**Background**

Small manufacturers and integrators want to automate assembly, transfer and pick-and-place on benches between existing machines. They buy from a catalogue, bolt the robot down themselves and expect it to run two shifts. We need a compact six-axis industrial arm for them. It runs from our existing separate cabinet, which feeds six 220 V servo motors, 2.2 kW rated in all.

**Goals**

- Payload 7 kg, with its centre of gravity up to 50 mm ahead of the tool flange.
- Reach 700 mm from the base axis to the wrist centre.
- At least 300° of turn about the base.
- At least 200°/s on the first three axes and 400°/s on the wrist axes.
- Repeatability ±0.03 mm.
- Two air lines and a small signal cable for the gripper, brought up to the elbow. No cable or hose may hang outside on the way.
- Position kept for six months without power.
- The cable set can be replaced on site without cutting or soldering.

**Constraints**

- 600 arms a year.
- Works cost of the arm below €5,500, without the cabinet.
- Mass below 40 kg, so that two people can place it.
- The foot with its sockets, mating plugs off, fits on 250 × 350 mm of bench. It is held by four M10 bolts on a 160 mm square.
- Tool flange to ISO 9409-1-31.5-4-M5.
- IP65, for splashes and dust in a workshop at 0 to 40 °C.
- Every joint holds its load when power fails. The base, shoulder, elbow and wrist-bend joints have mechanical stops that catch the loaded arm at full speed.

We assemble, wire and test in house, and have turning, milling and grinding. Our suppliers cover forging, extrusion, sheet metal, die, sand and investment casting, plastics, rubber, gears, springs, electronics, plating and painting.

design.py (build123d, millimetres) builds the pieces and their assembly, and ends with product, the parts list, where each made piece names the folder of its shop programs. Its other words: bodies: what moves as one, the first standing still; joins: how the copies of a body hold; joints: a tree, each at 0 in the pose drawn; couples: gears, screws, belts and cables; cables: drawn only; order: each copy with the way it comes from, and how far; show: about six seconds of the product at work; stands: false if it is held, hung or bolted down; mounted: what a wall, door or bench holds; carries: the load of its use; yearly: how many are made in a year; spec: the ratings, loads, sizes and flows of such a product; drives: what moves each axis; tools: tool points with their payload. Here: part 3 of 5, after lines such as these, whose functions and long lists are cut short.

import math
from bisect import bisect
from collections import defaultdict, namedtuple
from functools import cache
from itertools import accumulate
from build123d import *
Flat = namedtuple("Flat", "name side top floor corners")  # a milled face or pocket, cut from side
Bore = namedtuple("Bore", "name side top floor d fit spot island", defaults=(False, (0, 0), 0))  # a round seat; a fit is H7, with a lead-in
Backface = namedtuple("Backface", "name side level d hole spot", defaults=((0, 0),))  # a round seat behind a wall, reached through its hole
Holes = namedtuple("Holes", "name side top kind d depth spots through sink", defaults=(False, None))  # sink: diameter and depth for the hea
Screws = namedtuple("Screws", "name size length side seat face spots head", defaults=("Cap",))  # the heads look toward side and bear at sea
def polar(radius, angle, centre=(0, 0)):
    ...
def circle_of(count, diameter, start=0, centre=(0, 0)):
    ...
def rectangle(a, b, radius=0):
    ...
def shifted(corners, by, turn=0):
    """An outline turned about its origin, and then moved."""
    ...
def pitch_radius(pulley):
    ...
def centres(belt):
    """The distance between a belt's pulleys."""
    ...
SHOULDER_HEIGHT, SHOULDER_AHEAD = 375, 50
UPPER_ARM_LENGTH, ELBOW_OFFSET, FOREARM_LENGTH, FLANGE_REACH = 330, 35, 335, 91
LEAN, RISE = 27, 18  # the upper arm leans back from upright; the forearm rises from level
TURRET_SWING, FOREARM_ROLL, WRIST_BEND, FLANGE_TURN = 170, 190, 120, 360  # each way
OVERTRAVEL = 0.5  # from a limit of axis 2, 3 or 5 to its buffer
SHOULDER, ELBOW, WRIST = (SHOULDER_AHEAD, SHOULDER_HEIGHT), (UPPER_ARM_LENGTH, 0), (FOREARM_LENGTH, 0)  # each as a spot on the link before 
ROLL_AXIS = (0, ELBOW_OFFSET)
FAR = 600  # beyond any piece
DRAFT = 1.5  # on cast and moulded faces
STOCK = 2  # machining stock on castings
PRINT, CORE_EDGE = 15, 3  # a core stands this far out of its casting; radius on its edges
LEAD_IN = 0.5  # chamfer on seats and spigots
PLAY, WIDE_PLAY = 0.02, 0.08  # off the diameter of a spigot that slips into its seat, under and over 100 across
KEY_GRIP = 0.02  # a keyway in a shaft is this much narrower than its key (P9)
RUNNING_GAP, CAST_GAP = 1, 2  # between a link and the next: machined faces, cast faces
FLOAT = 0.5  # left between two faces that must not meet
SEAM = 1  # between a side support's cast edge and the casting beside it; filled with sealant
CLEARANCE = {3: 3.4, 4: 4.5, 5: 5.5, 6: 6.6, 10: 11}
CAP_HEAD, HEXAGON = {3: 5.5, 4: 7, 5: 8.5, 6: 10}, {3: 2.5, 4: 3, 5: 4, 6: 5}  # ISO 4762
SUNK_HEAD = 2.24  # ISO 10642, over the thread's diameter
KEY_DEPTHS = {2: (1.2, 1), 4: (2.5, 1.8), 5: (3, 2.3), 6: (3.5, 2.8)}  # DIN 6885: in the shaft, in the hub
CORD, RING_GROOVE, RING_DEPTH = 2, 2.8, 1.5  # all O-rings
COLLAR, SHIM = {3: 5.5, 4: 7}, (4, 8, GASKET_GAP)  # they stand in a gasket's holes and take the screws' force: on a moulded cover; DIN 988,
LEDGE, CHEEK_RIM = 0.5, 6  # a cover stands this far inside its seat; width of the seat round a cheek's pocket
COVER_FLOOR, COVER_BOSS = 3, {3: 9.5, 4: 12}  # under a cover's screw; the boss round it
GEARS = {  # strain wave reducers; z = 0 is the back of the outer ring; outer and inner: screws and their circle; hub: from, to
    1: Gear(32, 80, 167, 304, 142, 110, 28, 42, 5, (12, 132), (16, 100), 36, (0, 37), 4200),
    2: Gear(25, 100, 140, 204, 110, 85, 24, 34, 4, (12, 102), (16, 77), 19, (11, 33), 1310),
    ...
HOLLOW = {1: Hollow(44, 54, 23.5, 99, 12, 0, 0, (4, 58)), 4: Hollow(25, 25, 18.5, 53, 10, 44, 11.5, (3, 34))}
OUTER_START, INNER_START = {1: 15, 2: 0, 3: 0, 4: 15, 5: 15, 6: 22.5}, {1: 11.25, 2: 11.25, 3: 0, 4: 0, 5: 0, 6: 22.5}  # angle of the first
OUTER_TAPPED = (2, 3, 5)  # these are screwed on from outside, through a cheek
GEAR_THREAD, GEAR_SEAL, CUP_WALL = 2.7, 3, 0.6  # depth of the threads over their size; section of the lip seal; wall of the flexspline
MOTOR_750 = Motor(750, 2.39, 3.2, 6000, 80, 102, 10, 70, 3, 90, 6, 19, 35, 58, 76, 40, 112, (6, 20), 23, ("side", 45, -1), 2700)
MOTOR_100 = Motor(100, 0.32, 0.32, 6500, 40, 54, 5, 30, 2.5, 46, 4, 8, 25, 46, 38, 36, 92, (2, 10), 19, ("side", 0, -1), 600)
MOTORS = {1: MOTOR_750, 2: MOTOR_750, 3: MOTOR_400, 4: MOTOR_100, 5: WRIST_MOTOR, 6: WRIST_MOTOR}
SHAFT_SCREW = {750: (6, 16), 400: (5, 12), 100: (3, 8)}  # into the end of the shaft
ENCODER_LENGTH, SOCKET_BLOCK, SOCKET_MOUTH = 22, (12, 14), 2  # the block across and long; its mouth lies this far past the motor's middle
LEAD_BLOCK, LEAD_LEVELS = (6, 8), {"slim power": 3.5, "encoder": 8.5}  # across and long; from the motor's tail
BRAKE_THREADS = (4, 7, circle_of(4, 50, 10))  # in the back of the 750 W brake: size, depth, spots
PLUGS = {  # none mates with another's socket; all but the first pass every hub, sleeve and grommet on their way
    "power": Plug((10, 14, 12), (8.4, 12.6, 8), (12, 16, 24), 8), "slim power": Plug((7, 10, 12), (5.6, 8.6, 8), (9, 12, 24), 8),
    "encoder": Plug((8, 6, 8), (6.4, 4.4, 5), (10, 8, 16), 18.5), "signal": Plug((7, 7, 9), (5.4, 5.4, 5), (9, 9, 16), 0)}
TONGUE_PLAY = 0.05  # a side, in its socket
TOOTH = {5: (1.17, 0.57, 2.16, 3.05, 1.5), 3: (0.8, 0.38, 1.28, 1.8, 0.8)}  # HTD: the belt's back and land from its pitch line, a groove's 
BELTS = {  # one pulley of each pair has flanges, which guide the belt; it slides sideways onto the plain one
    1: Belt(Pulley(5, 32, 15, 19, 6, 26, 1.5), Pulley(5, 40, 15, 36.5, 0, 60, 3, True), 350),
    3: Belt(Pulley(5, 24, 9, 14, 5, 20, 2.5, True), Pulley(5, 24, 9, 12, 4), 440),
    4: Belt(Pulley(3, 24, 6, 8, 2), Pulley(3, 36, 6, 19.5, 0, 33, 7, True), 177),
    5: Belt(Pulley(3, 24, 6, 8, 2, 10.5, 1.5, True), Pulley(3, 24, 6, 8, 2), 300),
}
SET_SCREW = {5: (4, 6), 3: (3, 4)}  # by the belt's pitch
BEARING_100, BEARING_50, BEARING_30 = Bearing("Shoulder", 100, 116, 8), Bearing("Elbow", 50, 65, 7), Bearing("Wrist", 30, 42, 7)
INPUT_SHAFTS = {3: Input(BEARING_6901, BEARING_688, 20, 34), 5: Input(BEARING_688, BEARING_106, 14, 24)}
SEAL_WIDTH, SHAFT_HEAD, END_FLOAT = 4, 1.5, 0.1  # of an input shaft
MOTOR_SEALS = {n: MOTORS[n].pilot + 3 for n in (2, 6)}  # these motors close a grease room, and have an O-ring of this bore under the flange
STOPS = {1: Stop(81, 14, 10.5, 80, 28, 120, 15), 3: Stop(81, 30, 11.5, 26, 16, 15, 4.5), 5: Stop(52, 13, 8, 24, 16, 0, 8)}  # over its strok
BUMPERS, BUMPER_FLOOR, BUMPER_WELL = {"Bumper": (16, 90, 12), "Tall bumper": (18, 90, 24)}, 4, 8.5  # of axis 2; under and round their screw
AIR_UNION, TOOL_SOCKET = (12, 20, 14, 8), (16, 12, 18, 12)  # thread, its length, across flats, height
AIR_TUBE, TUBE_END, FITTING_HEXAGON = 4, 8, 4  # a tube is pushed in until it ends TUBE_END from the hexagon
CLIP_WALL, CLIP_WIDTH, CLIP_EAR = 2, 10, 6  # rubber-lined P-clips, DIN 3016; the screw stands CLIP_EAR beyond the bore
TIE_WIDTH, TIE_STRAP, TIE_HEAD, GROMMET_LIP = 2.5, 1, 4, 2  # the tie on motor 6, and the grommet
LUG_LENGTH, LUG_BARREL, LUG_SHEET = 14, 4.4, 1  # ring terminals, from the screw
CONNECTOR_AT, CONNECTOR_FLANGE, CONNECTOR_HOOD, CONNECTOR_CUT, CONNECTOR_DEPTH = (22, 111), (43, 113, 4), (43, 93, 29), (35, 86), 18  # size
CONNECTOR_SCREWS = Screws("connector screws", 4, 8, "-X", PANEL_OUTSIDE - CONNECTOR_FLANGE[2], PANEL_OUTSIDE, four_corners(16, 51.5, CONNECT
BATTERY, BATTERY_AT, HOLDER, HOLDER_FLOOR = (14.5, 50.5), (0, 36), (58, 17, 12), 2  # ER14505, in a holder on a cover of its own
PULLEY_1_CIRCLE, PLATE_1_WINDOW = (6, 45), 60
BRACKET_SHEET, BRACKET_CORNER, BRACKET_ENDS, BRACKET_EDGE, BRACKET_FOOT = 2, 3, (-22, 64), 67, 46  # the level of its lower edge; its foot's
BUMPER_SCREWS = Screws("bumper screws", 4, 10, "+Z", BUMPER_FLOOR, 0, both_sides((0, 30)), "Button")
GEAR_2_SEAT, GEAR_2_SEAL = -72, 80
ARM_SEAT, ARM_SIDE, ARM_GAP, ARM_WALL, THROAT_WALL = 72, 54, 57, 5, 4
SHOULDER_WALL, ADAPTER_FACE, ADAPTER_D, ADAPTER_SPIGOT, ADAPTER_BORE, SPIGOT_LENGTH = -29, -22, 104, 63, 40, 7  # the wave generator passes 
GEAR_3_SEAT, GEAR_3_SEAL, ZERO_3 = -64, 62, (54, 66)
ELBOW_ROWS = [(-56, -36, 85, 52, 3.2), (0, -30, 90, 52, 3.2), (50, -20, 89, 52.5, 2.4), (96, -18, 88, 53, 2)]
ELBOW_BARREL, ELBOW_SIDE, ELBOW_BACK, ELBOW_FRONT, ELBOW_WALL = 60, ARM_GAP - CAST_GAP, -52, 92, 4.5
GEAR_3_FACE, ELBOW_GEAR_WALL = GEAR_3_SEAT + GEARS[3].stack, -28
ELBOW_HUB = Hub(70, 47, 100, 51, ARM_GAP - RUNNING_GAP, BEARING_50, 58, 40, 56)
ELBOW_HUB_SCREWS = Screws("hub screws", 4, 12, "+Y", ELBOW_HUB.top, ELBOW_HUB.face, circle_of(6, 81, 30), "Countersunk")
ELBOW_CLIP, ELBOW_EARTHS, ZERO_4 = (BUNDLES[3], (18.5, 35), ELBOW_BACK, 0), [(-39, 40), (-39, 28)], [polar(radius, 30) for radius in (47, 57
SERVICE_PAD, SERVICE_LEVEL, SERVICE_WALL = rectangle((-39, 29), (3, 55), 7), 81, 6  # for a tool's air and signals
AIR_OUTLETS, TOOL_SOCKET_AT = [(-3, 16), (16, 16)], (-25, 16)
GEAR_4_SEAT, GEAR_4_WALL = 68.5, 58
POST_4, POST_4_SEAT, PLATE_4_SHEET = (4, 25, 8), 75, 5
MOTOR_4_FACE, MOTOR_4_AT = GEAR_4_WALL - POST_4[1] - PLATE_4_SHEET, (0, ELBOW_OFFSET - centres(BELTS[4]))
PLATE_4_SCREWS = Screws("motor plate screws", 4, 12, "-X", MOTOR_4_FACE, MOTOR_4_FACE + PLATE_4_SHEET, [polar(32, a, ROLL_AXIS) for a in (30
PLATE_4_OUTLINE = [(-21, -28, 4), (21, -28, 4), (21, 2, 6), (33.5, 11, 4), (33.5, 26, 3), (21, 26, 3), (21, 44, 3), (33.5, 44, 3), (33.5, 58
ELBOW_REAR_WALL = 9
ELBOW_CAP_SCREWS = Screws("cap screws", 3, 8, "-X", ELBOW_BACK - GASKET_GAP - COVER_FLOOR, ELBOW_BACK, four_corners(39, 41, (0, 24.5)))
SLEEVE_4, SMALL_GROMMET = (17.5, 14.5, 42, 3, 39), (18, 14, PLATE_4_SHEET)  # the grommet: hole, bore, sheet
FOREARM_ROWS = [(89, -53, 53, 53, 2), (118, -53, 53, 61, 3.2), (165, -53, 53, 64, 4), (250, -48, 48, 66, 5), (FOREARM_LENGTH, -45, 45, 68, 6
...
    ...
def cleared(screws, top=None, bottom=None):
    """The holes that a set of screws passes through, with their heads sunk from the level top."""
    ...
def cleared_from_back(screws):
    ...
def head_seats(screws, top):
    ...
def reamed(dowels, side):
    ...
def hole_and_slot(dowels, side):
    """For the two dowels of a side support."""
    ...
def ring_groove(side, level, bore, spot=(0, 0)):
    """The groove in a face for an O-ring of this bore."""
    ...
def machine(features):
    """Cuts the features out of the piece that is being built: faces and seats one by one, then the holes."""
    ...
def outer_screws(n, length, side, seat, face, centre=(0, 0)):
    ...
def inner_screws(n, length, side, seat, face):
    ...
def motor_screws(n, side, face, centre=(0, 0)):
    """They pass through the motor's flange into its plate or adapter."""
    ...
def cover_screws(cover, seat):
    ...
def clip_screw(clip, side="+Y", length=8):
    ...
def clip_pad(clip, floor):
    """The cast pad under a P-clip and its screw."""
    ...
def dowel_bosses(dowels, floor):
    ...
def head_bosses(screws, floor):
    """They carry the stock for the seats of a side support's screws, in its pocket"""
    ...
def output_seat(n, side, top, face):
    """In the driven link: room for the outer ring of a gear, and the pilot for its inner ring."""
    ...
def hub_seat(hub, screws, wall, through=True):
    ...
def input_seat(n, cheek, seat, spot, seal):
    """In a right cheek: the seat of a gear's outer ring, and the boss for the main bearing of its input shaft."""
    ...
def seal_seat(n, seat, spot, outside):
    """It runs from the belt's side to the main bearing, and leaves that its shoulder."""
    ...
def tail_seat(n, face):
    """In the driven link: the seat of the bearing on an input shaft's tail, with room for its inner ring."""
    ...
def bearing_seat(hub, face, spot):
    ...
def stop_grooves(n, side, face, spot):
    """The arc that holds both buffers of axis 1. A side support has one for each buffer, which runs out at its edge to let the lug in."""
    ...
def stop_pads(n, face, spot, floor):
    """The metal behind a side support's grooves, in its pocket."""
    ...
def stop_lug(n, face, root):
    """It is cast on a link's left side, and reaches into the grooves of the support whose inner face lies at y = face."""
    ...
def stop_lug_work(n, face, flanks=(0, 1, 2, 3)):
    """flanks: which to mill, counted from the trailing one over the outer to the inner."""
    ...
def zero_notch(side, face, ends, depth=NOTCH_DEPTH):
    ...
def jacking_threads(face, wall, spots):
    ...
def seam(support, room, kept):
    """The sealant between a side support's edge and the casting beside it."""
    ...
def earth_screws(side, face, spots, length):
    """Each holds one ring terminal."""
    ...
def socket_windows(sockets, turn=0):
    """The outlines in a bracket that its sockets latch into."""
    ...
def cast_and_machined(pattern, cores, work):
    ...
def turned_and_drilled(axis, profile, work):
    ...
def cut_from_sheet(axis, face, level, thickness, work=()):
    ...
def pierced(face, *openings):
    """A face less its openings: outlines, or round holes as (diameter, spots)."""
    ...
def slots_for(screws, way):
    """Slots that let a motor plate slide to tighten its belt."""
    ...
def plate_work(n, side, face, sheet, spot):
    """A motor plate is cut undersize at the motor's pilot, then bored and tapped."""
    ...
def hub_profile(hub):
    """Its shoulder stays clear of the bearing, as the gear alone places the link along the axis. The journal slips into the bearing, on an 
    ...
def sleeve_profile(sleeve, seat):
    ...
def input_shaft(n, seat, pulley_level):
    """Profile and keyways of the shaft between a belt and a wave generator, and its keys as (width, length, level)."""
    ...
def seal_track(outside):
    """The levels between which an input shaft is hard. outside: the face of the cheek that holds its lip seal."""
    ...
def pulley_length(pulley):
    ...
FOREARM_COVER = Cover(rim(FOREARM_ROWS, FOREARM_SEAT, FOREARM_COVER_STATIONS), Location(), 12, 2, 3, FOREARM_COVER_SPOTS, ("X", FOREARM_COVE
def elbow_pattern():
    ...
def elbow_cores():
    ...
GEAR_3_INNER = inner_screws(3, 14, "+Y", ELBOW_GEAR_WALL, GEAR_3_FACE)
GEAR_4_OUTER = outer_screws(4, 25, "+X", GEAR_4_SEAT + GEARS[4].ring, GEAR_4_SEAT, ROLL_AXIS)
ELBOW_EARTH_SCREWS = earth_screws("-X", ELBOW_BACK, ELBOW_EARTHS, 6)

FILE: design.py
ELBOW_WORK = [
    *hub_seat(ELBOW_HUB, ELBOW_HUB_SCREWS, ELBOW_HUB.face - 9),
    *stop_lug_work(3, ARM_GAP),
    zero_notch("+Y", ELBOW_SIDE, [(0, radius) for radius in ZERO_3]),
    Bore("seat of the gear screws", "+Y", ELBOW_GEAR_WALL + STOCK + 1, ELBOW_GEAR_WALL, ELBOW_HUB.pilot - 1, island=INPUT_SHAFTS[3].boss),
    *output_seat(3, "-Y", -ELBOW_SIDE, GEAR_3_FACE),
    *tail_seat(3, GEAR_3_FACE),
    cleared_from_back(GEAR_3_INNER),
    Flat("front face", "+X", ELBOW_FRONT + STOCK + 2, ELBOW_FRONT, rectangle((-55, 70), (-20, 90))),
    Bore("gear seat", "+X", ELBOW_FRONT, GEAR_4_SEAT, GEARS[4].d, True, ROLL_AXIS),
    Bore("gear cover", "+X", GEAR_4_SEAT, GEAR_4_WALL - STOCK - 1, HOLLOW[4].cover + 1, False, ROLL_AXIS),
    Backface("seat of the posts", "+X", GEAR_4_WALL, POST_4_SEAT, HOLLOW[4].cover + 1, ROLL_AXIS),
    zero_notch("+X", ELBOW_FRONT, shifted(ZERO_4, ROLL_AXIS)),
    tapped(GEAR_4_OUTER),
    Holes("posts", "+X", GEAR_4_SEAT, "tap", POST_4[0], GEAR_4_SEAT - GEAR_4_WALL, PLATE_4_SCREWS.spots, True),
    Flat("rear face", "-X", ELBOW_BACK - STOCK - 2, ELBOW_BACK, rectangle((-58, 58), (-38, 88))),
    tapped(ELBOW_CAP_SCREWS),
    tapped(clip_screw(ELBOW_CLIP, "-X"), ELBOW_REAR_WALL),
    tapped(ELBOW_EARTH_SCREWS),
    Flat("service pad", "+Z", ELBOW_ROWS[1][2], SERVICE_LEVEL, SERVICE_PAD),
    Holes("air unions", "+Z", SERVICE_LEVEL, "tap", AIR_UNION[0], SERVICE_WALL, AIR_OUTLETS, True),
    Holes("tool socket", "+Z", SERVICE_LEVEL, "tap", TOOL_SOCKET[0], SERVICE_WALL, [TOOL_SOCKET_AT], True),
]


@cache
def make_elbow_housing():
    return cast_and_machined(elbow_pattern(), elbow_cores(), ELBOW_WORK)


ELBOW_HUB_WORK = [cleared(ELBOW_HUB_SCREWS)]


@cache
def make_elbow_hub():
    return turned_and_drilled("Y", hub_profile(ELBOW_HUB), ELBOW_HUB_WORK)


PLATE_4_WORK = plate_work(4, "-X", MOTOR_4_FACE, PLATE_4_SHEET, MOTOR_4_AT)


def plate_4_face():
    return pierced(outline(PLATE_4_OUTLINE), slots_for(PLATE_4_SCREWS, 90), (SMALL_GROMMET[0], [ROLL_AXIS]), (MOTORS[4].pilot - STOCK, [MOTOR_4_AT]))


@cache
def make_motor_plate_4():
    return cut_from_sheet("X", plate_4_face(), MOTOR_4_FACE, PLATE_4_SHEET, PLATE_4_WORK)


# ---------------------------------------------------------------- forearm and drive 5

@cache
def forearm_hull(wall=0):
    return hull(FOREARM_ROWS, wall, (False, True))


def forearm_pattern():
    with BuildPart() as pattern:
        add(forearm_hull() & block(y=(-FOREARM_SEAT - STOCK, FOREARM_SEAT + STOCK)) & between("X", FOREARM_BACK - STOCK, FAR, FOREARM_SEAT))
        step = FOREARM_SEAM + STOCK
        add(prism("Z", [(step + 1, FOREARM_GAP + STOCK), (FAR, FOREARM_GAP + STOCK), (FAR, FAR), (step - 1, FOREARM_SEAT + PRINT)], -FAR, FAR), mode=Mode.SUBTRACT)
    return pattern.part


def nose_room(grow=0):
    """What the nose takes from the throat at both ends of its swing, with the buffer squeezed."""
    swing = WRIST_BEND + OVERTRAVEL + STOPS[5].stroke
    return [Pos(FOREARM_LENGTH, 0, 0) * Rot(0, way * swing, 0) * rod("X", NOSE_D + 2 * (CAST_GAP + grow), 0, FLANGE_REACH + 10) for way in (-1, 1)]


def forearm_cores():
    side, throat = FOREARM_ROOM, FOREARM_THROAT - FOREARM_WALL
    with BuildPart() as core:
        add(softened(forearm_hull(FOREARM_WALL) & block((FOREARM_ROOT + STOCK, throat), (-side, side))))
        add(block((FOREARM_SEAM - FOREARM_WALL - 1, FAR), (FOREARM_FLANGE, FAR)), mode=Mode.SUBTRACT)
        add(prism("Y", shifted(PLATE_5_RECESS, MOTOR_5_AT), -FAR, MOTOR_5_FACE + 10, FOREARM_WALL), mode=Mode.SUBTRACT)
        add(nose_room(FOREARM_WALL), mode=Mode.SUBTRACT)
        add([rod("Y", COVER_BOSS[3], way * (side - 3), way * FAR, spot) for spot in FOREARM_COVER_SPOTS[:6] for way in (-1, 1)], mode=Mode.SUBTRACT)
        add(rod("X", THROAT_HOLE, FOREARM_ROOT + STOCK, FOREARM_THROAT + 1))
        add(prism("Y", shifted(MOTOR_5_OPENING, MOTOR_5_AT), -FOREARM_SEAT, 0, -STOCK))
        add(prism("Y", shifted(PLATE_5_RECESS, MOTOR_5_AT), -FOREARM_SEAT - PRINT, MOTOR_5_FACE - STOCK, -STOCK))
        add(prism("Y", FOREARM_HATCH, 0, FOREARM_SEAT + PRINT))
        add(prism("Y", FOREARM_WINDOW, 0, FOREARM_GAP + PRINT))
        add(rod("X", HOLLOW[4].boss - 3, FOREARM_BACK - PRINT, FOREARM_ROOT + PRINT))
        add(forearm_hull(-FOREARM_WALL) & (block((FOREARM_THROAT, FAR), (-FOREARM_GAP, FOREARM_GAP + STOCK + 1)) + nose_room()))
    return [core.part]


GEAR_4_INNER = inner_screws(4, 14, "+X", FOREARM_ROOT, GEAR_4_FACE)
GEAR_5_OUTER = outer_screws(5, 10, "-Y", -FOREARM_SEAT + 3, GEAR_5_SEAT, WRIST)
FOREARM_EARTH_SCREWS = earth_screws("+Y", -FOREARM_ROOM, FOREARM_EARTHS, 6)
FOREARM_WORK = [
    Flat("rear face", "-X", FOREARM_BACK - STOCK - 2, FOREARM_BACK, rectangle((-55, 55), (-55, 55))),
    Bore("gear pilot", "-X", FOREARM_BACK, GEAR_4_FACE, GEARS[4].pilot, True),
    Bore("gear boss", "-X", GEAR_4_FACE, FOREARM_ROOT + STOCK + 1, HOLLOW[4].boss + 1),
    Backface("seat of the gear screws", "-X", FOREARM_ROOT, GEARS[4].pilot + 1, HOLLOW[4].boss + 1),
    zero_notch("-X", FOREARM_BACK, ZERO_4),
    cleared_from_back(GEAR_4_INNER),
    Flat("right cover seat", "-Y", -FOREARM_SEAT - STOCK, -FOREARM_SEAT, rectangle((FOREARM_BACK - 5, 382), (-50, 50))),
    Flat("motor plate recess", "-Y", -FOREARM_SEAT, MOTOR_5_FACE, shifted(PLATE_5_RECESS, MOTOR_5_AT)),
    Flat("motor opening", "-Y", MOTOR_5_FACE, MOTOR_5_FACE + 11, shifted(MOTOR_5_OPENING, MOTOR_5_AT)),
    seal_seat(5, GEAR_5_SEAT, WRIST, -FOREARM_SEAT),
    tapped(PLATE_5_SCREWS, 10),
    *(tapped(screw, FOREARM_SEAT - FOREARM_ROOM, back=True) for screw in (clip_screw(ROOT_CLIP), FOREARM_EARTH_SCREWS)),
    cleared(GEAR_5_OUTER, -FOREARM_SEAT),
    tapped(cover_screws(FOREARM_COVER, -FOREARM_SEAT)),
    Flat("left cover seat", "+Y", FOREARM_SEAT + STOCK, FOREARM_SEAT, rectangle((FOREARM_BACK - 5, FOREARM_SEAM + 5), (-50, 50))),
    Flat("support face", "+Y", FOREARM_SEAT, FOREARM_GAP, rectangle((FOREARM_SEAM, FOREARM_THROAT + 12), (-64, 64), 11)),
    *input_seat(5, -FOREARM_GAP, GEAR_5_SEAT, WRIST, GEAR_5_SEAL),
    tapped(SOCKET_BRACKET_SCREWS, FOREARM_SEAT - FOREARM_ROOM + 3),
    tapped(FOREARM_SUPPORT_SCREWS, FOREARM_GAP - FOREARM_FLANGE),
    reamed(FOREARM_DOWELS, "+Y"),
    tapped(cover_screws(FOREARM_COVER, FOREARM_SEAT)._replace(spots=[s for s in FOREARM_COVER_SPOTS if s[0] < FOREARM_SEAM])),
]


@cache
def make_forearm():
    return cast_and_machined(forearm_pattern(), forearm_cores(), FOREARM_WORK)


def forearm_support_side():
    return beyond((FOREARM_SEAM + SEAM, FOREARM_GAP - STOCK, 0), (1, 0, 0))


@cache
def make_forearm_seam():
    return seam(forearm_hull(), block((FOREARM_SEAM, FOREARM_THROAT), (FOREARM_GAP, FOREARM_SEAT)), forearm_support_side())


def forearm_support_pattern():
    inner, outer, floor = FOREARM_GAP - STOCK, FOREARM_SEAT + STOCK, FOREARM_SEAT - FOREARM_POCKET
    with BuildPart() as pattern:
        add(forearm_hull() & block(y=(inner, outer)) & forearm_support_side())
        pocket = bowl(FOREARM_COVER, FOREARM_SEAT, FOREARM_POCKET) & beyond((FOREARM_SEAM + CHEEK_RIM, outer, 0), (1, 2 * math.tan(math.radians(DRAFT)), 0))
        boss = rod("Y", BEARING_30.d + 10, WRIST_HUB.bearing_at + BEARING_30.width + 2.5, inner, WRIST, 20)
        add(pocket - boss - stop_pads(5, FOREARM_GAP, WRIST, floor) - clip_pad(FOREARM_CLIP, floor) - dowel_bosses(FOREARM_DOWELS, floor) - head_bosses(FOREARM_SUPPORT_SCREWS, floor),
            mode=Mode.SUBTRACT)
        add(rod("Y", BEARING_30.d - 5, inner - 1, outer + 1, WRIST, DRAFT), mode=Mode.SUBTRACT)
        extrude(plane_at("Y", inner - 1) * outline(FOREARM_WINDOW), outer - inner + 2, dir=(0, 1, 0), taper=-DRAFT, mode=Mode.SUBTRACT)
    return pattern.part


FOREARM_SUPPORT_WORK = [
    Flat("inner face", "-Y", FOREARM_GAP - STOCK, FOREARM_GAP, rectangle((FOREARM_SEAM, 382), (-53, 53))),
    bearing_seat(WRIST_HUB, FOREARM_GAP, WRIST),
    *stop_grooves(5, "-Y", FOREARM_GAP, WRIST),
    zero_notch("-Y", FOREARM_GAP, [polar(radius, ZERO_5_ANGLE, WRIST) for radius in ZERO_5]),
    jacking_threads(FOREARM_GAP, 8, FOREARM_JACKS),
    *hole_and_slot(FOREARM_DOWELS, "-Y"),
    Flat("cover seat", "+Y", FOREARM_SEAT + STOCK, FOREARM_SEAT, rectangle((FOREARM_SEAM, 382), (-50, 50))),
    cleared(FOREARM_SUPPORT_SCREWS, FOREARM_SEAT),
    tapped(cover_screws(FOREARM_COVER, FOREARM_SEAT)._replace(spots=[s for s in FOREARM_COVER_SPOTS if s[0] > FOREARM_SEAM])),
    tapped(clip_screw(FOREARM_CLIP), FOREARM_CLIP[2] - FOREARM_GAP),
]


@cache
def make_forearm_support():
    return cast_and_machined(forearm_support_pattern(), [], FOREARM_SUPPORT_WORK)


@cache
def make_socket_bracket():
    t, web, foot, shelf, (near, far) = BRACKET_SHEET, SOCKET_BRACKET_WEB, FOREARM_SEAT, SOCKET_SHELF, SOCKET_BRACKET_SPAN
    section = [(shelf, far), (shelf, web + t, t), (foot + t, web + t, 2 * t), (foot + t, near), (foot, near), (foot, web, t), (shelf - t, web, 2 * t), (shelf - t, far)]
    with BuildPart() as bracket:
        add(prism("X", section, *SOCKET_BRACKET_ENDS))
        fillet(bracket.edges().filter_by(Axis.Y).filter_by(lambda e: e.length < t + 0.1), BRACKET_CORNER)
        add([prism("Y", window, shelf - t, shelf) for window in socket_windows(LEAD_SOCKETS, 90)], mode=Mode.SUBTRACT)
        machine([cleared(SOCKET_BRACKET_SCREWS)])
    return bracket.part


SLEEVE_4_SEAT = GEAR_4_FACE + HOLLOW[4].boss_height
SLEEVE_4_SCREWS = Screws("sleeve screws", 3, 8, "+X", SLEEVE_4_SEAT + SLEEVE_4[3], SLEEVE_4_SEAT, circle_of(*HOLLOW[4].sleeve_screws))
SLEEVE_4_PROFILE, SLEEVE_4_WORK = sleeve_profile(SLEEVE_4, SLEEVE_4_SEAT), [cleared(SLEEVE_4_SCREWS)]


@cache
def make_forearm_sleeve():
    return turned_and_drilled("X", SLEEVE_4_PROFILE, SLEEVE_4_WORK)


PLATE_5_WORK = plate_work(5, "+Y", MOTOR_5_FACE, PLATE_5_SHEET, MOTOR_5_AT)


def plate_5_face():
    return pierced(outline(shifted(PLATE_5_OUTLINE, MOTOR_5_AT)), slots_for(PLATE_5_SCREWS, 0), (MOTORS[5].pilot - STOCK, [MOTOR_5_AT]))


@cache
def make_motor_plate_5():
    return cut_from_sheet("Y", plate_5_face(), MOTOR_5_FACE - PLATE_5_SHEET, PLATE_5_SHEET, PLATE_5_WORK)


WRIST_SHAFT_PROFILE, WRIST_SHAFT_WORK, WRIST_SHAFT_KEYS = input_shaft(5, GEAR_5_SEAT, PULLEY_5_LEVEL)
WRIST_SHAFT_TRACK = seal_track(-FOREARM_SEAT)


@cache
def make_wrist_input_shaft():
    return turned_and_drilled("Y", WRIST_SHAFT_PROFILE, WRIST_SHAFT_WORK)


# ---------------------------------------------------------------- wrist and drive 6

def wrist_pattern():
    body = barrel(WRIST_BARREL, WRIST_SIDE, 1) + hull(WRIST_ROWS, barrels=(True, False)) + stop_lug(5, FOREARM_GAP, WRIST_SIDE - WRIST_WALL)
    return body & between("X", -FAR, WRIST_FRONT + STOCK, WRIST_SIDE)


def wrist_cores():
    right, left, front = WRIST_ROOM
    with BuildPart() as core:
        add(hull(WRIST_ROWS, WRIST_WALL, (True, False)) + rod("Y", 2 * (WRIST_BARREL - WRIST_WALL), -WRIST_SIDE, WRIST_SIDE))
        add(block((-FAR, front), (right, left)), mode=Mode.INTERSECT)
        add([rod("X", WRIST_MOUTH - 2 * STOCK, front - 1, WRIST_FRONT + PRINT), rod("Y", WRIST_HUB.pilot - 2 * STOCK, left - 1, WRIST_SIDE + PRINT)])
    return [core.part]


GEAR_5_INNER = inner_screws(5, 10, "+Y", GEAR_5_FACE + 3, GEAR_5_FACE)
WRIST_WORK = [
    *hub_seat(WRIST_HUB, WRIST_HUB_SCREWS, WRIST_ROOM[1]),
    *stop_lug_work(5, FOREARM_GAP, (0, 2, 3)),
    zero_notch("+Y", WRIST_ROWS[-1][3], [polar(radius, ZERO_5_ANGLE) for radius in ZERO_5]),
    head_seats(GEAR_5_INNER, WRIST_ROOM[0] + 1),
    *output_seat(5, "-Y", -FOREARM_GAP, GEAR_5_FACE),
    *tail_seat(5, GEAR_5_FACE),
    cleared_from_back(GEAR_5_INNER),
    Flat("front face", "+X", WRIST_FRONT + STOCK + 2, WRIST_FRONT, rectangle((-40, 50), (-40, 40))),
    Bore("adapter seat", "+X", WRIST_FRONT, WRIST_ADAPTER_SEAT, GEARS[6].d, True),
    Bore("mouth", "+X", WRIST_ADAPTER_SEAT, WRIST_ROOM[2] - 8, WRIST_MOUTH),
    tapped(NOSE_SCREWS),
]


@cache
def make_wrist_body():
    return cast_and_machined(wrist_pattern(), wrist_cores(), WRIST_WORK)


WRIST_EARTH_SCREW = earth_screws("-Y", WRIST_HUB.pilot_end, [WRIST_EARTH], 6)
WRIST_HUB_WORK = [cleared(WRIST_HUB_SCREWS), tapped(WRIST_EARTH_SCREW, WRIST_HUB.top - WRIST_HUB.pilot_end, back=True)]


@cache
def make_wrist_hub():
    return turned_and_drilled("Y", hub_profile(WRIST_HUB), WRIST_HUB_WORK)


MOTOR_6_SCREWS = motor_screws(6, "-X", MOTOR_6_FACE)
WRIST_ADAPTER_PROFILE = [
    ((MOTORS[6].pilot + PLAY) / 2, MOTOR_6_FACE, LEAD_IN), (WRIST_MOUTH / 2 - 0.5, MOTOR_6_FACE, LEAD_IN), (WRIST_MOUTH / 2 - 0.5, WRIST_ADAPTER_SEAT),
    ((GEARS[6].d - PLAY) / 2, WRIST_ADAPTER_SEAT, LEAD_IN), ((GEARS[6].d - PLAY) / 2, GEAR_6_SEAT, LEAD_IN), (MOTORS[6].shaft, GEAR_6_SEAT, LEAD_IN),
    (MOTORS[6].shaft, MOTOR_6_FACE + MOTORS[6].pilot_height + 0.5), ((MOTORS[6].pilot + PLAY) / 2, MOTOR_6_FACE + MOTORS[6].pilot_height + 0.5)]
WRIST_ADAPTER_WORK = [ring_groove("+X", GEAR_6_SEAT, GEAR_6_SEAL), cleared(NOSE_SCREWS._replace(seat=GEAR_6_SEAT)), tapped(MOTOR_6_SCREWS, GEAR_6_SEAT - MOTOR_6_FACE, back=True),
                      ring_groove("-X", MOTOR_6_FACE, MOTOR_SEALS[6])]


@cache
def make_wrist_adapter():
    return turned_and_drilled("X", WRIST_ADAPTER_PROFILE, WRIST_ADAPTER_WORK)


NOSE_BACK, NOSE_SEAT = WRIST_FRONT + FLOAT, GEAR_6_SEAT + GEARS[6].ring
NOSE_PROFILE = [((GEARS[6].d + PLAY) / 2, NOSE_BACK, LEAD_IN), (NOSE_D / 2, NOSE_BACK, LEAD_IN), (NOSE_D / 2, NOSE_FRONT, 1.5), (FLANGE_D / 2 + 0.5, NOSE_FRONT, LEAD_IN),
                (FLANGE_D / 2 + 0.5, NOSE_SEAT), ((GEARS[6].d + PLAY) / 2, NOSE_SEAT)]
NOSE_WORK = [zero_notch("+X", NOSE_FRONT, [(radius, 0) for radius in ZERO_6[::2]]), cleared(NOSE_SCREWS, NOSE_FRONT, NOSE_SEAT)]


@cache
def make_nose():
    return turned_and_drilled("X", NOSE_PROFILE, NOSE_WORK)


GEAR_6_INNER = inner_screws(6, 10, "+X", TOOL_SHOULDER - 3.5, GEAR_6_FACE)
TOOL_FLANGE_PROFILE = [
    (0, GEAR_6_FACE), ((GEARS[6].pilot + PLAY) / 2, GEAR_6_FACE), ((GEARS[6].pilot + PLAY) / 2, GEAR_6_FACE - 3, LEAD_IN), (FLANGE_D / 2, GEAR_6_FACE - 3, LEAD_IN),
    (FLANGE_D / 2, TOOL_SHOULDER, LEAD_IN), ((TOOL_RIM - PLAY) / 2, TOOL_SHOULDER), ((TOOL_RIM - PLAY) / 2, FLANGE_REACH, LEAD_IN), (TOOL_RECESS / 2, FLANGE_REACH, LEAD_IN),
    (TOOL_RECESS / 2, FLANGE_REACH - TOOL_DEPTH), (0, FLANGE_REACH - TOOL_DEPTH)]
TOOL_FLANGE_WORK = [cleared(GEAR_6_INNER, FLANGE_REACH), Holes("tool threads", "+X", FLANGE_REACH, "tap", TOOL_SCREW, TOOL_DEPTH + 0.5, circle_of(4, TOOL_CIRCLE, 45)),
                    Holes("tool pin", "+X", FLANGE_REACH, "ream", TOOL_SCREW, TOOL_DEPTH, [polar(TOOL_CIRCLE / 2, 90)]), zero_notch("+X", TOOL_SHOULDER, [(radius, 0) for radius in ZERO_6[:2]])]


@cache
def make_tool_flange():
    return turned_and_drilled("X", TOOL_FLANGE_PROFILE, TOOL_FLANGE_WORK)


# ---------------------------------------------------------------- bought: fasteners and small parts

def ring(bore, d, start, end, edge=0):
    corner = (edge,) if edge else ()
    return half_section("Z", [(bore / 2, start), (d / 2, start, *corner), (d / 2, end, *corner), (bore / 2, end)])


def revolved(section):
    with BuildPart() as piece:
        revolve(section, Axis.Z)
    return piece.part


def socket_screw(size, head, length, top, key):
    """head: its outline from the shank to the axis."""
    with BuildPart() as screw:
        revolve(half_section("Z", [(0, -length), (size / 2, -length, 0.12 * size), *head, (0, top)]), Axis.Z)
        with BuildSketch(Plane.XY.offset(top)):
            RegularPolygon(key / 2, 6, major_radius=False)
        extrude(amount=-0.45 * size, mode=Mode.SUBTRACT)
    return screw.part


@cache
def make_cap_screw(size, length):
    r = CAP_HEAD[size] / 2
    return socket_screw(size, [(size / 2, 0), (r, 0), (r, size, size / 10)], length, size, HEXAGON[size])


@cache
def make_button_screw(size, length):
    r, top = 0.95 * size, 0.55 * size
    return socket_screw(size, [(size / 2, 0), (r, 0), (r, 0.15 * top), (0.85 * r, 0.55 * top), (0.45 * r, top)], length, top, (size + 1) / 2)


@cache
def make_countersunk_screw(size, length):
    r = SUNK_HEAD * size / 2
    return socket_screw(size, [(size / 2, size / 2 - r), (r, 0)], length, 0, HEXAGON[size] - 0.5)


@cache
def make_set_screw(size, length):
    return socket_screw(size, [(size / 2, 0)], length, 0, size / 2)


@cache
def make_dowel(d, length):
    return revolved(ring(0, d, 0, length, d / 10))


@cache
def make_key(width, length):
    with BuildPart() as key:
        with BuildSketch():
            SlotOverall(length, width)
        extrude(amount=width)
    return key.part


@cache
def make_o_ring(bore):
    with BuildPart() as seal:
        Torus((bore + CORD) / 2, CORD / 2)
    return seal.part

@cache
def make_standoff(size, height, stud):
    with BuildPart() as post:
        with BuildSketch():
            RegularPolygon(CAP_HEAD[size] / 2, 6, major_radius=False)
        extrude(amount=height)
        revolve(ring(0, size, -stud, 0), Axis.Z)
        with Locations((0, 0, height)):
            Hole(size / 2, standoff_thread(size, height))
    return post.part


def standoff_thread(size, height):
    return min(2.5 * size, height - 0.8)


@cache
def make_shim_ring():
    return revolved(ring(SHIM[0] + 0.1, SHIM[1], 0, SHIM[2]))


@cache
def make_nut(size, flats, height):
    with BuildPart() as nut:
        with BuildSketch():
            RegularPolygon(flats / 2, 6, major_radius=False)
            Circle(size / 2, mode=Mode.SUBTRACT)
        extrude(amount=height)
    return nut.part


@cache
def make_motor_tie():
    """It is drawn tight round a 100 W motor's brake, and over its two leads and the earth wire toward +x."""
    r, flank = MOTOR_100.brake / 2, 38.5
    with BuildPart() as tie:
        with BuildSketch():
            with Locations((0, r + TIE_HEAD / 2)):
                RectangleRounded(TIE_HEAD, TIE_HEAD, 0.5)
            for grow, mode in ((TIE_STRAP, Mode.ADD), (0, Mode.SUBTRACT)):
                Circle(r + grow, mode=mode)
                add(outline([polar(r + grow, -flank), ((r + grow) / math.cos(math.radians(flank)), 0, 5.3 + grow), polar(r + grow, flank)]), mode=mode)
        extrude(amount=TIE_WIDTH)
    return tie.part


@cache
def make_bumper(wide, long, high):
    """Its screws bear on a steel strip that is moulded in."""
    with BuildPart() as bumper:
        with BuildSketch():
            RectangleRounded(wide, long, 2)
        extrude(amount=high)
        fillet(bumper.faces().sort_by()[-1].edges(), 1)
        with Locations([(*spot, high) for spot in BUMPER_SCREWS.spots]):
            CounterBoreHole(CLEARANCE[BUMPER_SCREWS.size] / 2, BUMPER_WELL / 2, high - BUMPER_FLOOR)
    return bumper.part


@cache
def make_shaft_seal(n):
    """Its back lies on z = 0, and its lip looks toward the grease."""
    r, seat, w = GEARS[n].bore / 2, INPUT_SHAFTS[n].seal / 2 + 0.05, SEAL_WIDTH
    return revolved(half_section("Z", [(r + 0.3, 0), (seat, 0), (seat, w, 0.3), (seat - 0.9, w), (seat - 0.9, 1), (r + 1, 1), (r + 1, w - 0.5), (r + 0.3, w - 0.5), (r - 0.3, w - 1.2), (r + 0.3, 1.5)]))


def fitting(size, length, flats, height, nose, bore, depth):
    """It screws into a wall at z = 0."""
    with BuildPart() as body:
        with BuildSketch():
            RegularPolygon(flats / 2, 6, major_radius=False)
        extrude(amount=FITTING_HEXAGON)
        revolve(ring(0, size, -length, 0), Axis.Z)
        revolve(ring(0, nose, 0, height, 0.3), Axis.Z)
        with Locations((0, 0, height)):
            Hole(bore / 2, depth)
    return body.part


@cache
def make_air_union():
    return fitting(*AIR_UNION, 9, AIR_TUBE, None)


@cache
def make_tool_socket():
    """The signal cable plugs into its back."""
    with BuildPart() as body:
        add(fitting(*TOOL_SOCKET, 14, 11, 7))
        add(place("-Z", -TOOL_SOCKET[1]) * plug_room("signal"), mode=Mode.SUBTRACT)
    return body.part


@cache
def make_grommet(hole, bore, sheet):
    lip, rim_radius = GROMMET_LIP, hole / 2 + (hole - bore) / 5
    return revolved(Plane.XZ * outline([(bore / 2, -sheet - lip, 0.8), (rim_radius, -sheet - lip, 0.8), (rim_radius, -sheet), (hole / 2, -sheet), (hole / 2, 0), (rim_radius, 0),
                                        (rim_radius, lip, 0.8), (bore / 2, lip, 0.8)]))


@cache
def make_throat_plug():
    """It is 2 larger than its cast hole, and has a barb behind the wall."""
    r, lip, back = THROAT_HOLE / 2 + 1, 2, -FOREARM_WALL - FLOAT
    return revolved(Plane.XZ * outline([(0, lip), (r + 2, lip, 1.5), (r + 2, 0), (r, 0), (r, back), (r + 0.5, back), (r - 1.5, back - 3), (r - 5, back - 3), (r - 5, 0), (0, 0)]))


@cache
def make_p_clip(bundle):
    """The bundle runs along y above the origin, and the screw stands toward +x."""
    r, hole = bundle / 2, bundle / 2 + CLIP_EAR
    with BuildPart() as clip:
        with BuildSketch(Plane.XZ):
            Rectangle(hole + 4.5, CLIP_WALL, align=(Align.MIN, Align.MIN))
            with Locations((0, r + CLIP_WALL)):
                Circle(r + CLIP_WALL)
                Circle(r, mode=Mode.SUBTRACT)
        extrude(amount=CLIP_WIDTH / 2, both=True)
        with Locations((hole, 0, CLIP_WALL)):
            Hole(CLEARANCE[4] / 2)
    return clip.part


def ball_track(bearing, play=0):
    """The section of a deep groove bearing's row of balls."""
    return Plane.XZ * Pos((bearing.bore + bearing.d) / 4, bearing.width / 2) * Face(Wire.make_circle(0.14 * (bearing.d - bearing.bore) - play))


@cache
def make_inner_ring(bearing):
    return revolved(ring(bearing.bore, bearing.bore + 0.32 * (bearing.d - bearing.bore), 0, bearing.width) - ball_track(bearing))


@cache
def make_outer_ring(bearing):
    """With the balls and the seals."""
    bore, race, w = bearing.bore + 0.32 * (bearing.d - bearing.bore) + 0.2, bearing.d - 0.3 * (bearing.d - bearing.bore), bearing.width
    section = [(bore / 2, 0.3), (race / 2, 0.3), (race / 2, 0), (bearing.d / 2, 0, 0.3), (bearing.d / 2, w, 0.3), (race / 2, w), (race / 2, w - 0.3), (bore / 2, w - 0.3)]
    return revolved(half_section("Z", section) + ball_track(bearing, 0.1))


# ---------------------------------------------------------------- bought: reducers

def cup_radius(g):
    return g.size * 2.54 / 2


def keyway(bore, key, start, end):
    return block((0, bore / 2 + KEY_DEPTHS[key][1]), (-(key + PLAY) / 2, (key + PLAY) / 2), (start, end))


@cache
def make_flexspline(n):
    """The hat-shaped flexspline, with the outer ring of the crossed roller bearing on its brim."""
    g = GEARS[n]
    cup, race, top = cup_radius(g), g.pilot / 2 + 0.1, g.hub[1]
    with BuildPart() as outer:
        revolve(half_section("Z", [(cup - CUP_WALL, 0), (g.d / 2, 0, 0.3), (g.d / 2, g.ring, 0.3), (race + GEAR_SEAL, g.ring), (race + GEAR_SEAL, g.ring - GEAR_SEAL),
                                   (race, g.ring - GEAR_SEAL), (race, 1), (cup, 1), (cup, top), (cup - CUP_WALL, top)]), Axis.Z)
        if h := HOLLOW.get(n):
            revolve(ring(h.shaft + 0.1, h.cover, -h.cover_height, 0), Axis.Z)
        with Locations([(*spot, 0) for spot in circle_of(*g.outer)]):
            Cylinder((g.screw if n in OUTER_TAPPED else CLEARANCE[g.screw]) / 2, 2 * (gear_thread(g) if n in OUTER_TAPPED else g.ring), mode=Mode.SUBTRACT)
    return outer.part


def gear_thread(g):
    return GEAR_THREAD * g.screw


@cache
def make_circular_spline(n):
    """The rigid toothed ring, with the inner ring of the crossed roller bearing."""
    g = GEARS[n]
    bore = 2 * cup_radius(g) + 0.2
    with BuildPart() as inner:
        revolve(ring(bore, g.pilot, 1.1, g.stack, 0.3), Axis.Z)
        if h := HOLLOW.get(n):
            revolve(ring(h.shaft + 0.1, bore, g.hub[1] + 0.1, g.stack), Axis.Z)
            if h.boss:
                revolve(ring(h.shaft + 0.1, h.boss, g.stack, g.stack + h.boss_height), Axis.Z)
            with Locations([(*spot, g.stack + h.boss_height) for spot in circle_of(*h.sleeve_screws)]):
                Hole(3 / 2, sleeve_thread(n))
        with Locations([(*spot, g.stack) for spot in circle_of(*g.inner, INNER_START[n])]):
            Hole(g.screw / 2, gear_thread(g))
    return inner.part


def sleeve_thread(n):
    return 6.5 if HOLLOW[n].boss else 4.8


@cache
def make_wave_generator(n):
    """The elliptical cam in its thin bearing, drawn round."""
    g = GEARS[n]
    (start, end), cam, width = g.hub, cup_radius(g) - CUP_WALL - 0.1, 0.35 * g.size
    with BuildPart() as generator:
        revolve(ring(g.bore, 2 * cam, end - width, end, 0.3), Axis.Z)
        if h := HOLLOW.get(n):
            revolve(ring(g.bore, h.shaft, -h.tail, g.stack + h.boss_height - 0.5), Axis.Z)
            if h.end > h.shaft:
                revolve(ring(g.bore, h.end, -h.tail, -h.cover_height - 0.5, 0.3), Axis.Z)
                with Locations([(*spot, -h.tail) for spot in circle_of(*PULLEY_1_CIRCLE)]):
                    Cylinder(4 / 2, 2 * 8, mode=Mode.SUBTRACT)
        else:
            revolve(ring(g.bore, 1.3 * g.bore, start, end), Axis.Z)
            revolve(ring(g.bore, 1.8 * g.bore, start + 1, end), Axis.Z)
            add(keyway(g.bore, BELTS[n].driven.key if n in BELTS else MOTORS[n].key[0], start, end), mode=Mode.SUBTRACT)
            if n not in BELTS:
                revolve(ring(CLEARANCE[SHAFT_SCREW[MOTORS[n].watts][0]], 1.3 * g.bore, *cam_floor(n)), Axis.Z)
    return generator.part


def cam_floor(n):
    """Where the hub of a wave generator that sits on its motor's shaft is closed, for the end screw."""
    start, end = GEARS[n].hub
    return (start, ADAPTER_FACE - MOTORS[n].shaft_length - GEAR_2_SEAT) if n == 2 else (MOTOR_6_FACE + MOTORS[n].shaft_length - GEAR_6_SEAT, end)


@cache
def make_gear_seal(n):
    g = GEARS[n]
    r, seat = g.pilot / 2, g.pilot / 2 + 0.1 + GEAR_SEAL
    return revolved(half_section("Z", [(seat, g.ring - 0.6), (r + 0.8, g.ring - 0.6), (r - 0.4, g.ring - 1.5), (r + 1, g.ring - GEAR_SEAL), (seat, g.ring - GEAR_SEAL)]))


# ---------------------------------------------------------------- bought: servo motors

def rotor_sizes(m):
    """Diameters of the magnets and of the shaft's tail, and the level where brake and encoder meet."""
    return 0.52 * m.frame, 0.6 * m.shaft, ENCODER_LENGTH - m.length


@cache
def make_stator(m):
    """The housing with its windings and both shaft bearings."""
    magnets, tail, _ = rotor_sizes(m)
    relief = CAP_HEAD[m.screw] + 1
    with BuildPart() as stator:
        with BuildSketch():
            Rectangle(m.frame, m.frame)
            Circle(m.corners / 2, mode=Mode.INTERSECT)
        extrude(amount=-m.stator)
        revolve(ring(0, m.pilot - PLAY, 0, m.pilot_height), Axis.Z)
        with BuildSketch(Plane.XY.offset(-m.flange)):
            with PolarLocations(m.circle / 2 + relief, 4, 45):
                SlotCenterToCenter(2 * relief, relief)
        extrude(amount=-m.stator, mode=Mode.SUBTRACT)
        with PolarLocations(m.circle / 2, 4, 45):
            Hole(CLEARANCE[m.screw] / 2, m.flange)
        revolve(half_section("Z", [(0, -m.stator), (tail / 2 + 0.05, -m.stator), (tail / 2 + 0.05, 5 - m.stator), (magnets / 2 + 0.3, 5 - m.stator), (magnets / 2 + 0.3, -m.flange),
                                   (m.shaft / 2 + 0.05, -m.flange), (m.shaft / 2 + 0.05, m.pilot_height), (0, m.pilot_height)]), Axis.Z, mode=Mode.SUBTRACT)
    return stator.part


@cache
def make_rotor(m):
    """Shaft, magnets, brake disc and encoder disc."""
    magnets, tail, joint = rotor_sizes(m)
    disc, code = joint + 8, joint - 8
    with BuildPart() as rotor:
        revolve(half_section("Z", [(0, m.shaft_length), (m.shaft / 2, m.shaft_length, 0.5), (m.shaft / 2, -m.flange - 0.1), (magnets / 2, -m.flange - 0.1), (magnets / 2, 5.1 - m.stator),
                                   (tail / 2, 5.1 - m.stator), (tail / 2, disc + 3), (m.brake / 2 - 5, disc + 3), (m.brake / 2 - 5, disc), (tail / 2, disc), (tail / 2, code + 1),
                                   (m.cap / 2 - 6, code + 1), (m.cap / 2 - 6, code), (0, code)]), Axis.Z)
        add(key_place(m.shaft, m.key[0], m.key_at) * make_key(m.key[0] - KEY_GRIP, m.key[1]), mode=Mode.SUBTRACT)
        with Locations((0, 0, m.shaft_length)):
            Hole(SHAFT_SCREW[m.watts][0] / 2, SHAFT_SCREW[m.watts][1] - 1)
    return rotor.part


def key_place(shaft, key, level):
    """A key in a shaft along z, toward +x."""
    return Plane((shaft / 2 - KEY_DEPTHS[key][0], 0, level), x_dir=(0, 0, 1), z_dir=(1, 0, 0)).location


@cache
def make_brake(m):
    _, tail, joint = rotor_sizes(m)
    with BuildPart() as brake:
        revolve(ring(tail + 1, m.brake, joint, -m.stator, 0.5), Axis.Z)
        revolve(ring(0, m.brake - 9, joint + 7.8, joint + 11.2), Axis.Z, mode=Mode.SUBTRACT)
        if m is MOTOR_750:
            add([rod("Z", BRAKE_THREADS[0], joint, joint + BRAKE_THREADS[1], spot) for spot in BRAKE_THREADS[2]], mode=Mode.SUBTRACT)
    return brake.part


def outlet_place(m, kind):
    """Where a motor's power or encoder plug seats, or that lead leaves it; z points out."""
    (style, angle, way), along = m.outlet, PLUGS[kind].along
    if style == "rear":
        return Plane((along - ENCODER_LENGTH / 2, 0, -m.length - PLUGS["power"].tongue[2]), x_dir=(0, 1, 0), z_dir=(0, 0, -1)).location
    if style == "side":
        spot = ((m.cap + SOCKET_BLOCK[0]) / 2, way * SOCKET_MOUTH, ENCODER_LENGTH - m.length - along)
    else:
        spot = ((m.cap + LEAD_BLOCK[0]) / 2, way * LEAD_BLOCK[1] / 2, LEAD_LEVELS[kind] - m.length)
    return Rot(0, 0, angle) * Plane(spot, x_dir=(1, 0, 0), z_dir=(0, way, 0)).location


@cache
def make_encoder(m):
    """The tail cap with the encoder's board, and its two sockets or the outlet of its leads."""
    joint, (style, angle, way), (across, long) = rotor_sizes(m)[2], m.outlet, LEAD_BLOCK if m.outlet[0] == "leads" else SOCKET_BLOCK
    mouth = long / 2 if style == "leads" else SOCKET_MOUTH
    with BuildPart() as encoder:
        revolve(half_section("Z", [(0, -m.length), (m.cap / 2, -m.length, 1), (m.cap / 2, joint), (0, joint)]), Axis.Z)
        if style == "rear":
            add(block((-ENCODER_LENGTH / 2, ENCODER_LENGTH / 2), (-across / 2, across / 2), (-m.length - PLUGS["power"].tongue[2], -m.length)))
        else:
            add(Rot(0, 0, angle) * block((m.cap / 2 - 7, m.cap / 2 + across), sorted((way * mouth, way * (mouth - long))), (0.3 - m.length, joint - 0.3)))
        revolve(ring(0, m.cap - 10, joint - 11, joint), Axis.Z, mode=Mode.SUBTRACT)
        if style != "leads":
            add([outlet_place(m, kind) * plug_room(kind) for kind in ("power" if m is MOTOR_750 else "slim power", "encoder")], mode=Mode.SUBTRACT)
    return encoder.part


def plug_tongue(kind, play=0, beyond_tip=0):
    across, along, long = PLUGS[kind].tongue
    a, b = across / 2 + play, along / 2 + play
    return prism("Z", broken([(a, b, 1.5), (-a, b), (-a, -b), (a, -b)]), -long - beyond_tip, 0)


def plug_room(kind):
    """The hollow of a socket: its plug seats on the mouth, and the tongue stays off the floor."""
    return plug_tongue(kind, TONGUE_PLAY, FLOAT)


@cache
def make_plug(kind):
    with BuildPart() as plug:
        with BuildSketch():
            RectangleRounded(*PLUGS[kind].body[:2], 1)
        extrude(amount=PLUGS[kind].body[2])
        add(plug_tongue(kind))
    return plug.part


@cache
def make_lead_socket(kind):
    """Its mouth lies on z = 0. Half way along, a flange and a sprung barb at each end hold it in the bracket."""
    across, along, long = PLUGS[kind].socket
    edge, near, far = along / 2, (BRACKET_SHEET - long) / 2, -(BRACKET_SHEET + long) / 2
    side = [(0, edge), (near + 3, edge), (near, edge + 0.5), (near, edge), (far, edge), (far, edge + 1), (far - 1.5, edge + 1), (far - 1.5, edge), (-long, edge)]
    with BuildPart() as socket:
        add(prism("X", [(y, z) for z, y in side] + [(-y, z) for z, y in side[::-1]], -across / 2, across / 2))
        add(plug_room(kind), mode=Mode.SUBTRACT)
    return socket.part


# ---------------------------------------------------------------- bought: belts and pulleys

def set_screw_places(p):
    """Where the tips of a pulley's set screws bear: on its key, or on the hollow shaft in its nose."""
    if p.key:
        return [(p.bore / 2 - KEY_DEPTHS[p.key][0] + p.key, pulley_length(p) / 2, 0)]
    return [(HOLLOW[4].end / 2, -p.nose_length / 2, angle) for angle in (0, 90)] if p is BELTS[4].driven else []


@cache
def make_pulley(p):
    """The face toward the motor or the gear lies on z = 0."""
    _, land, depth, width, flange = TOOTH[p.pitch]
    tip, long = pitch_radius(p) - land, pulley_length(p)
    with BuildPart() as pulley:
        with BuildSketch():
            Circle(tip)
            with PolarLocations(tip, p.teeth):
                SlotOverall(2 * depth, width, mode=Mode.SUBTRACT)
        extrude(amount=long)
        for level in (0, long - flange) * p.flanged:
            revolve(ring(0, 2 * tip + 0.9 * p.pitch, level, level + flange), Axis.Z)
        if p.nose:
            revolve(ring(0, p.nose, -p.nose_length, 0), Axis.Z)
        Hole(p.bore / 2)
        if p.key:
            add(keyway(p.bore, p.key, -p.nose_length, long), mode=Mode.SUBTRACT)
        else:
            revolve(ring(0, HOLLOW[1 if p.pitch == 5 else 4].end + PLAY, -p.nose_length, 0), Axis.Z, mode=Mode.SUBTRACT)
        if p is BELTS[1].driven:
            with Locations(circle_of(*PULLEY_1_CIRCLE)):
                Hole(CLEARANCE[4] / 2)
        add([Rot(0, 0, angle) * rod("X", SET_SCREW[p.pitch][0], 0, tip, (0, level)) for _, level, angle in set_screw_places(p)], mode=Mode.SUBTRACT)
    return pulley.part


def belt_slant(belt):
    return math.asin((pitch_radius(belt.driven) - pitch_radius(belt.motor)) / centres(belt))


def along_belt(belt, s, out):
    """The point that lies s along the belt, clockwise from the top of the driven pulley at the origin, and out beyond the pitch line. The motor lies toward +x."""
    large, small, apart, a = pitch_radius(belt.driven), pitch_radius(belt.motor), centres(belt), belt_slant(belt)
    run, round_small = apart * math.cos(a), small * (math.pi - 2 * a)
    s %= 2 * run + round_small + large * (math.pi + 2 * a)
    if s < run:
        return (large + out) * math.sin(a) + s * math.cos(a), (large + out) * math.cos(a) - s * math.sin(a)
    if (s := s - run) < round_small:
        return polar(small + out, math.degrees(math.pi / 2 - a - s / small), (apart, 0))
    if (s := s - round_small) < run:
        return apart + (small + out) * math.sin(a) - s * math.cos(a), -(small + out) * math.cos(a) - s * math.sin(a)
    return polar(large + out, math.degrees(a - math.pi / 2 - (s - run) / large))


def mesh_angles(belt):
    """How far the driven pulley and the motor's are turned, so that their grooves take the belt's teeth."""
    a = belt_slant(belt)
    angles = (math.pi / 2 - a, math.pi / 2 - a + centres(belt) * math.cos(a) / pitch_radius(belt.motor))
    return [math.degrees(angle) % (360 / p.teeth) for angle, p in zip(angles, (belt.driven, belt.motor))]


@cache
def make_belt(belt):
    p, a, apart = belt.driven, belt_slant(belt), centres(belt)
    back, land, depth, width, _ = TOOTH[p.pitch]
    half = [(0.2 * width, 0.9 * depth), (0.45 * width, 0.45 * depth), (0.48 * width, 0)]
    tooth = [(-s, d) for s, d in half[::-1]] + half
    inside = [along_belt(belt, k * p.pitch + s, -land - d) for k in range(round(belt.length / p.pitch)) for s, d in tooth]
    large, small = (pitch_radius(wheel) + back for wheel in (belt.driven, belt.motor))
    near, far = polar(large, 90 - math.degrees(a)), polar(small, 90 - math.degrees(a), (apart, 0))
    with BuildPart() as loop:
        with BuildLine() as smooth:
            Line(near, far)
            ThreePointArc(far, (apart + small, 0), (far[0], -far[1]))
            Line((far[0], -far[1]), (near[0], -near[1]))
            ThreePointArc((near[0], -near[1]), (-large, 0), near)
        extrude(Face(smooth.wire(), [Wire.make_polygon(inside)]), p.belt / 2, both=True)
    return loop.part


# ---------------------------------------------------------------- bought: electrics

@cache
def make_connector():
    """A bulkhead housing with its insert and locking lever; its flange lies on z = 0."""
    (wide, high, flange), (_, hood, tall) = CONNECTOR_FLANGE, CONNECTOR_HOOD
    insert = CONNECTOR_CUT[0] - 1, CONNECTOR_CUT[1] - 2
    with BuildPart() as connector:
        for size, radius, start, end in (((wide, high), 5, 0, flange), ((wide, hood), 4, 0, tall), (insert, 2, -CONNECTOR_DEPTH, 0)):
            with BuildSketch(Plane.XY.offset(start)):
                RectangleRounded(*size, radius)
            extrude(amount=end - start)
        with BuildSketch(Plane.XY.offset(tall)):
            RectangleRounded(*insert, 2)
        extrude(amount=-14, mode=Mode.SUBTRACT)
        with BuildSketch(Plane.XY.offset(tall - 14)):
            with GridLocations(4.5, 5.5, 6, 12):
                Rectangle(1.6, 1.6)
        extrude(amount=8)
        with BuildSketch(Plane.XY.offset(tall - 13)):
            with Locations((wide / 4, 0)):
                RectangleRounded(wide, hood + 3, 2)
                RectangleRounded(wide - 4, hood - 0.2, 1, mode=Mode.SUBTRACT)
            Rectangle(wide, hood + 4, align=(Align.MAX, Align.CENTER), mode=Mode.SUBTRACT)
        extrude(amount=8)
        with Locations([(*spot, flange) for spot in shifted(CONNECTOR_SCREWS.spots, [-c for c in CONNECTOR_AT])]):
            Hole(CLEARANCE[4] / 2, flange)
    return connector.part


@cache
def make_battery():
    return revolved(ring(0, BATTERY[0], -BATTERY[1] / 2, BATTERY[1] / 2, 0.8))


@cache
def make_cell_holder():
    """An open tray with its contacts; the cell lies along x, and its thin sides snap over it."""
    with BuildPart() as holder:
        with BuildSketch():
            RectangleRounded(*HOLDER[:2], 1)
        extrude(amount=HOLDER[2])
        add(rod("X", BATTERY[0], -BATTERY[1] / 2, BATTERY[1] / 2, (0, HOLDER_FLOOR + BATTERY[0] / 2)), mode=Mode.SUBTRACT)
    return holder.part


@cache
def make_earth_lug():
    with BuildPart() as lug:
        with BuildSketch():
            Circle(4)
            Rectangle(9, 4, align=(Align.MIN, Align.CENTER))
            Circle(4.3 / 2, mode=Mode.SUBTRACT)
        extrude(amount=LUG_SHEET)
        add(rod("X", LUG_BARREL, 6, LUG_LENGTH, (0, LUG_BARREL / 2)))
    return lug.part


# ---------------------------------------------------------------- the links in their pose

UPPER_ARM_FRAME = Pos(SHOULDER_AHEAD, 0, SHOULDER_HEIGHT) * Rot(0, -90 - LEAN, 0)
ELBOW_FRAME = Pos((UPPER_ARM_FRAME * Pos(UPPER_ARM_LENGTH, 0, 0)).position) * Rot(0, -RISE, 0)
FOREARM_FRAME = ELBOW_FRAME * Pos(0, 0, ELBOW_OFFSET)
WRIST_FRAME = FOREARM_FRAME * Pos(FOREARM_LENGTH, 0, 0)

PLACES, BODIES, JOINS, MOTOR_PLACES, MOTOR_COPIES = defaultdict(list), defaultdict(list), [], {}, {}


def plain(vector):
    return [round(c, 6) + 0 for c in vector]


def way_of(frame, side):
    return plain(Plane(frame * place(side, 0)).z_dir)
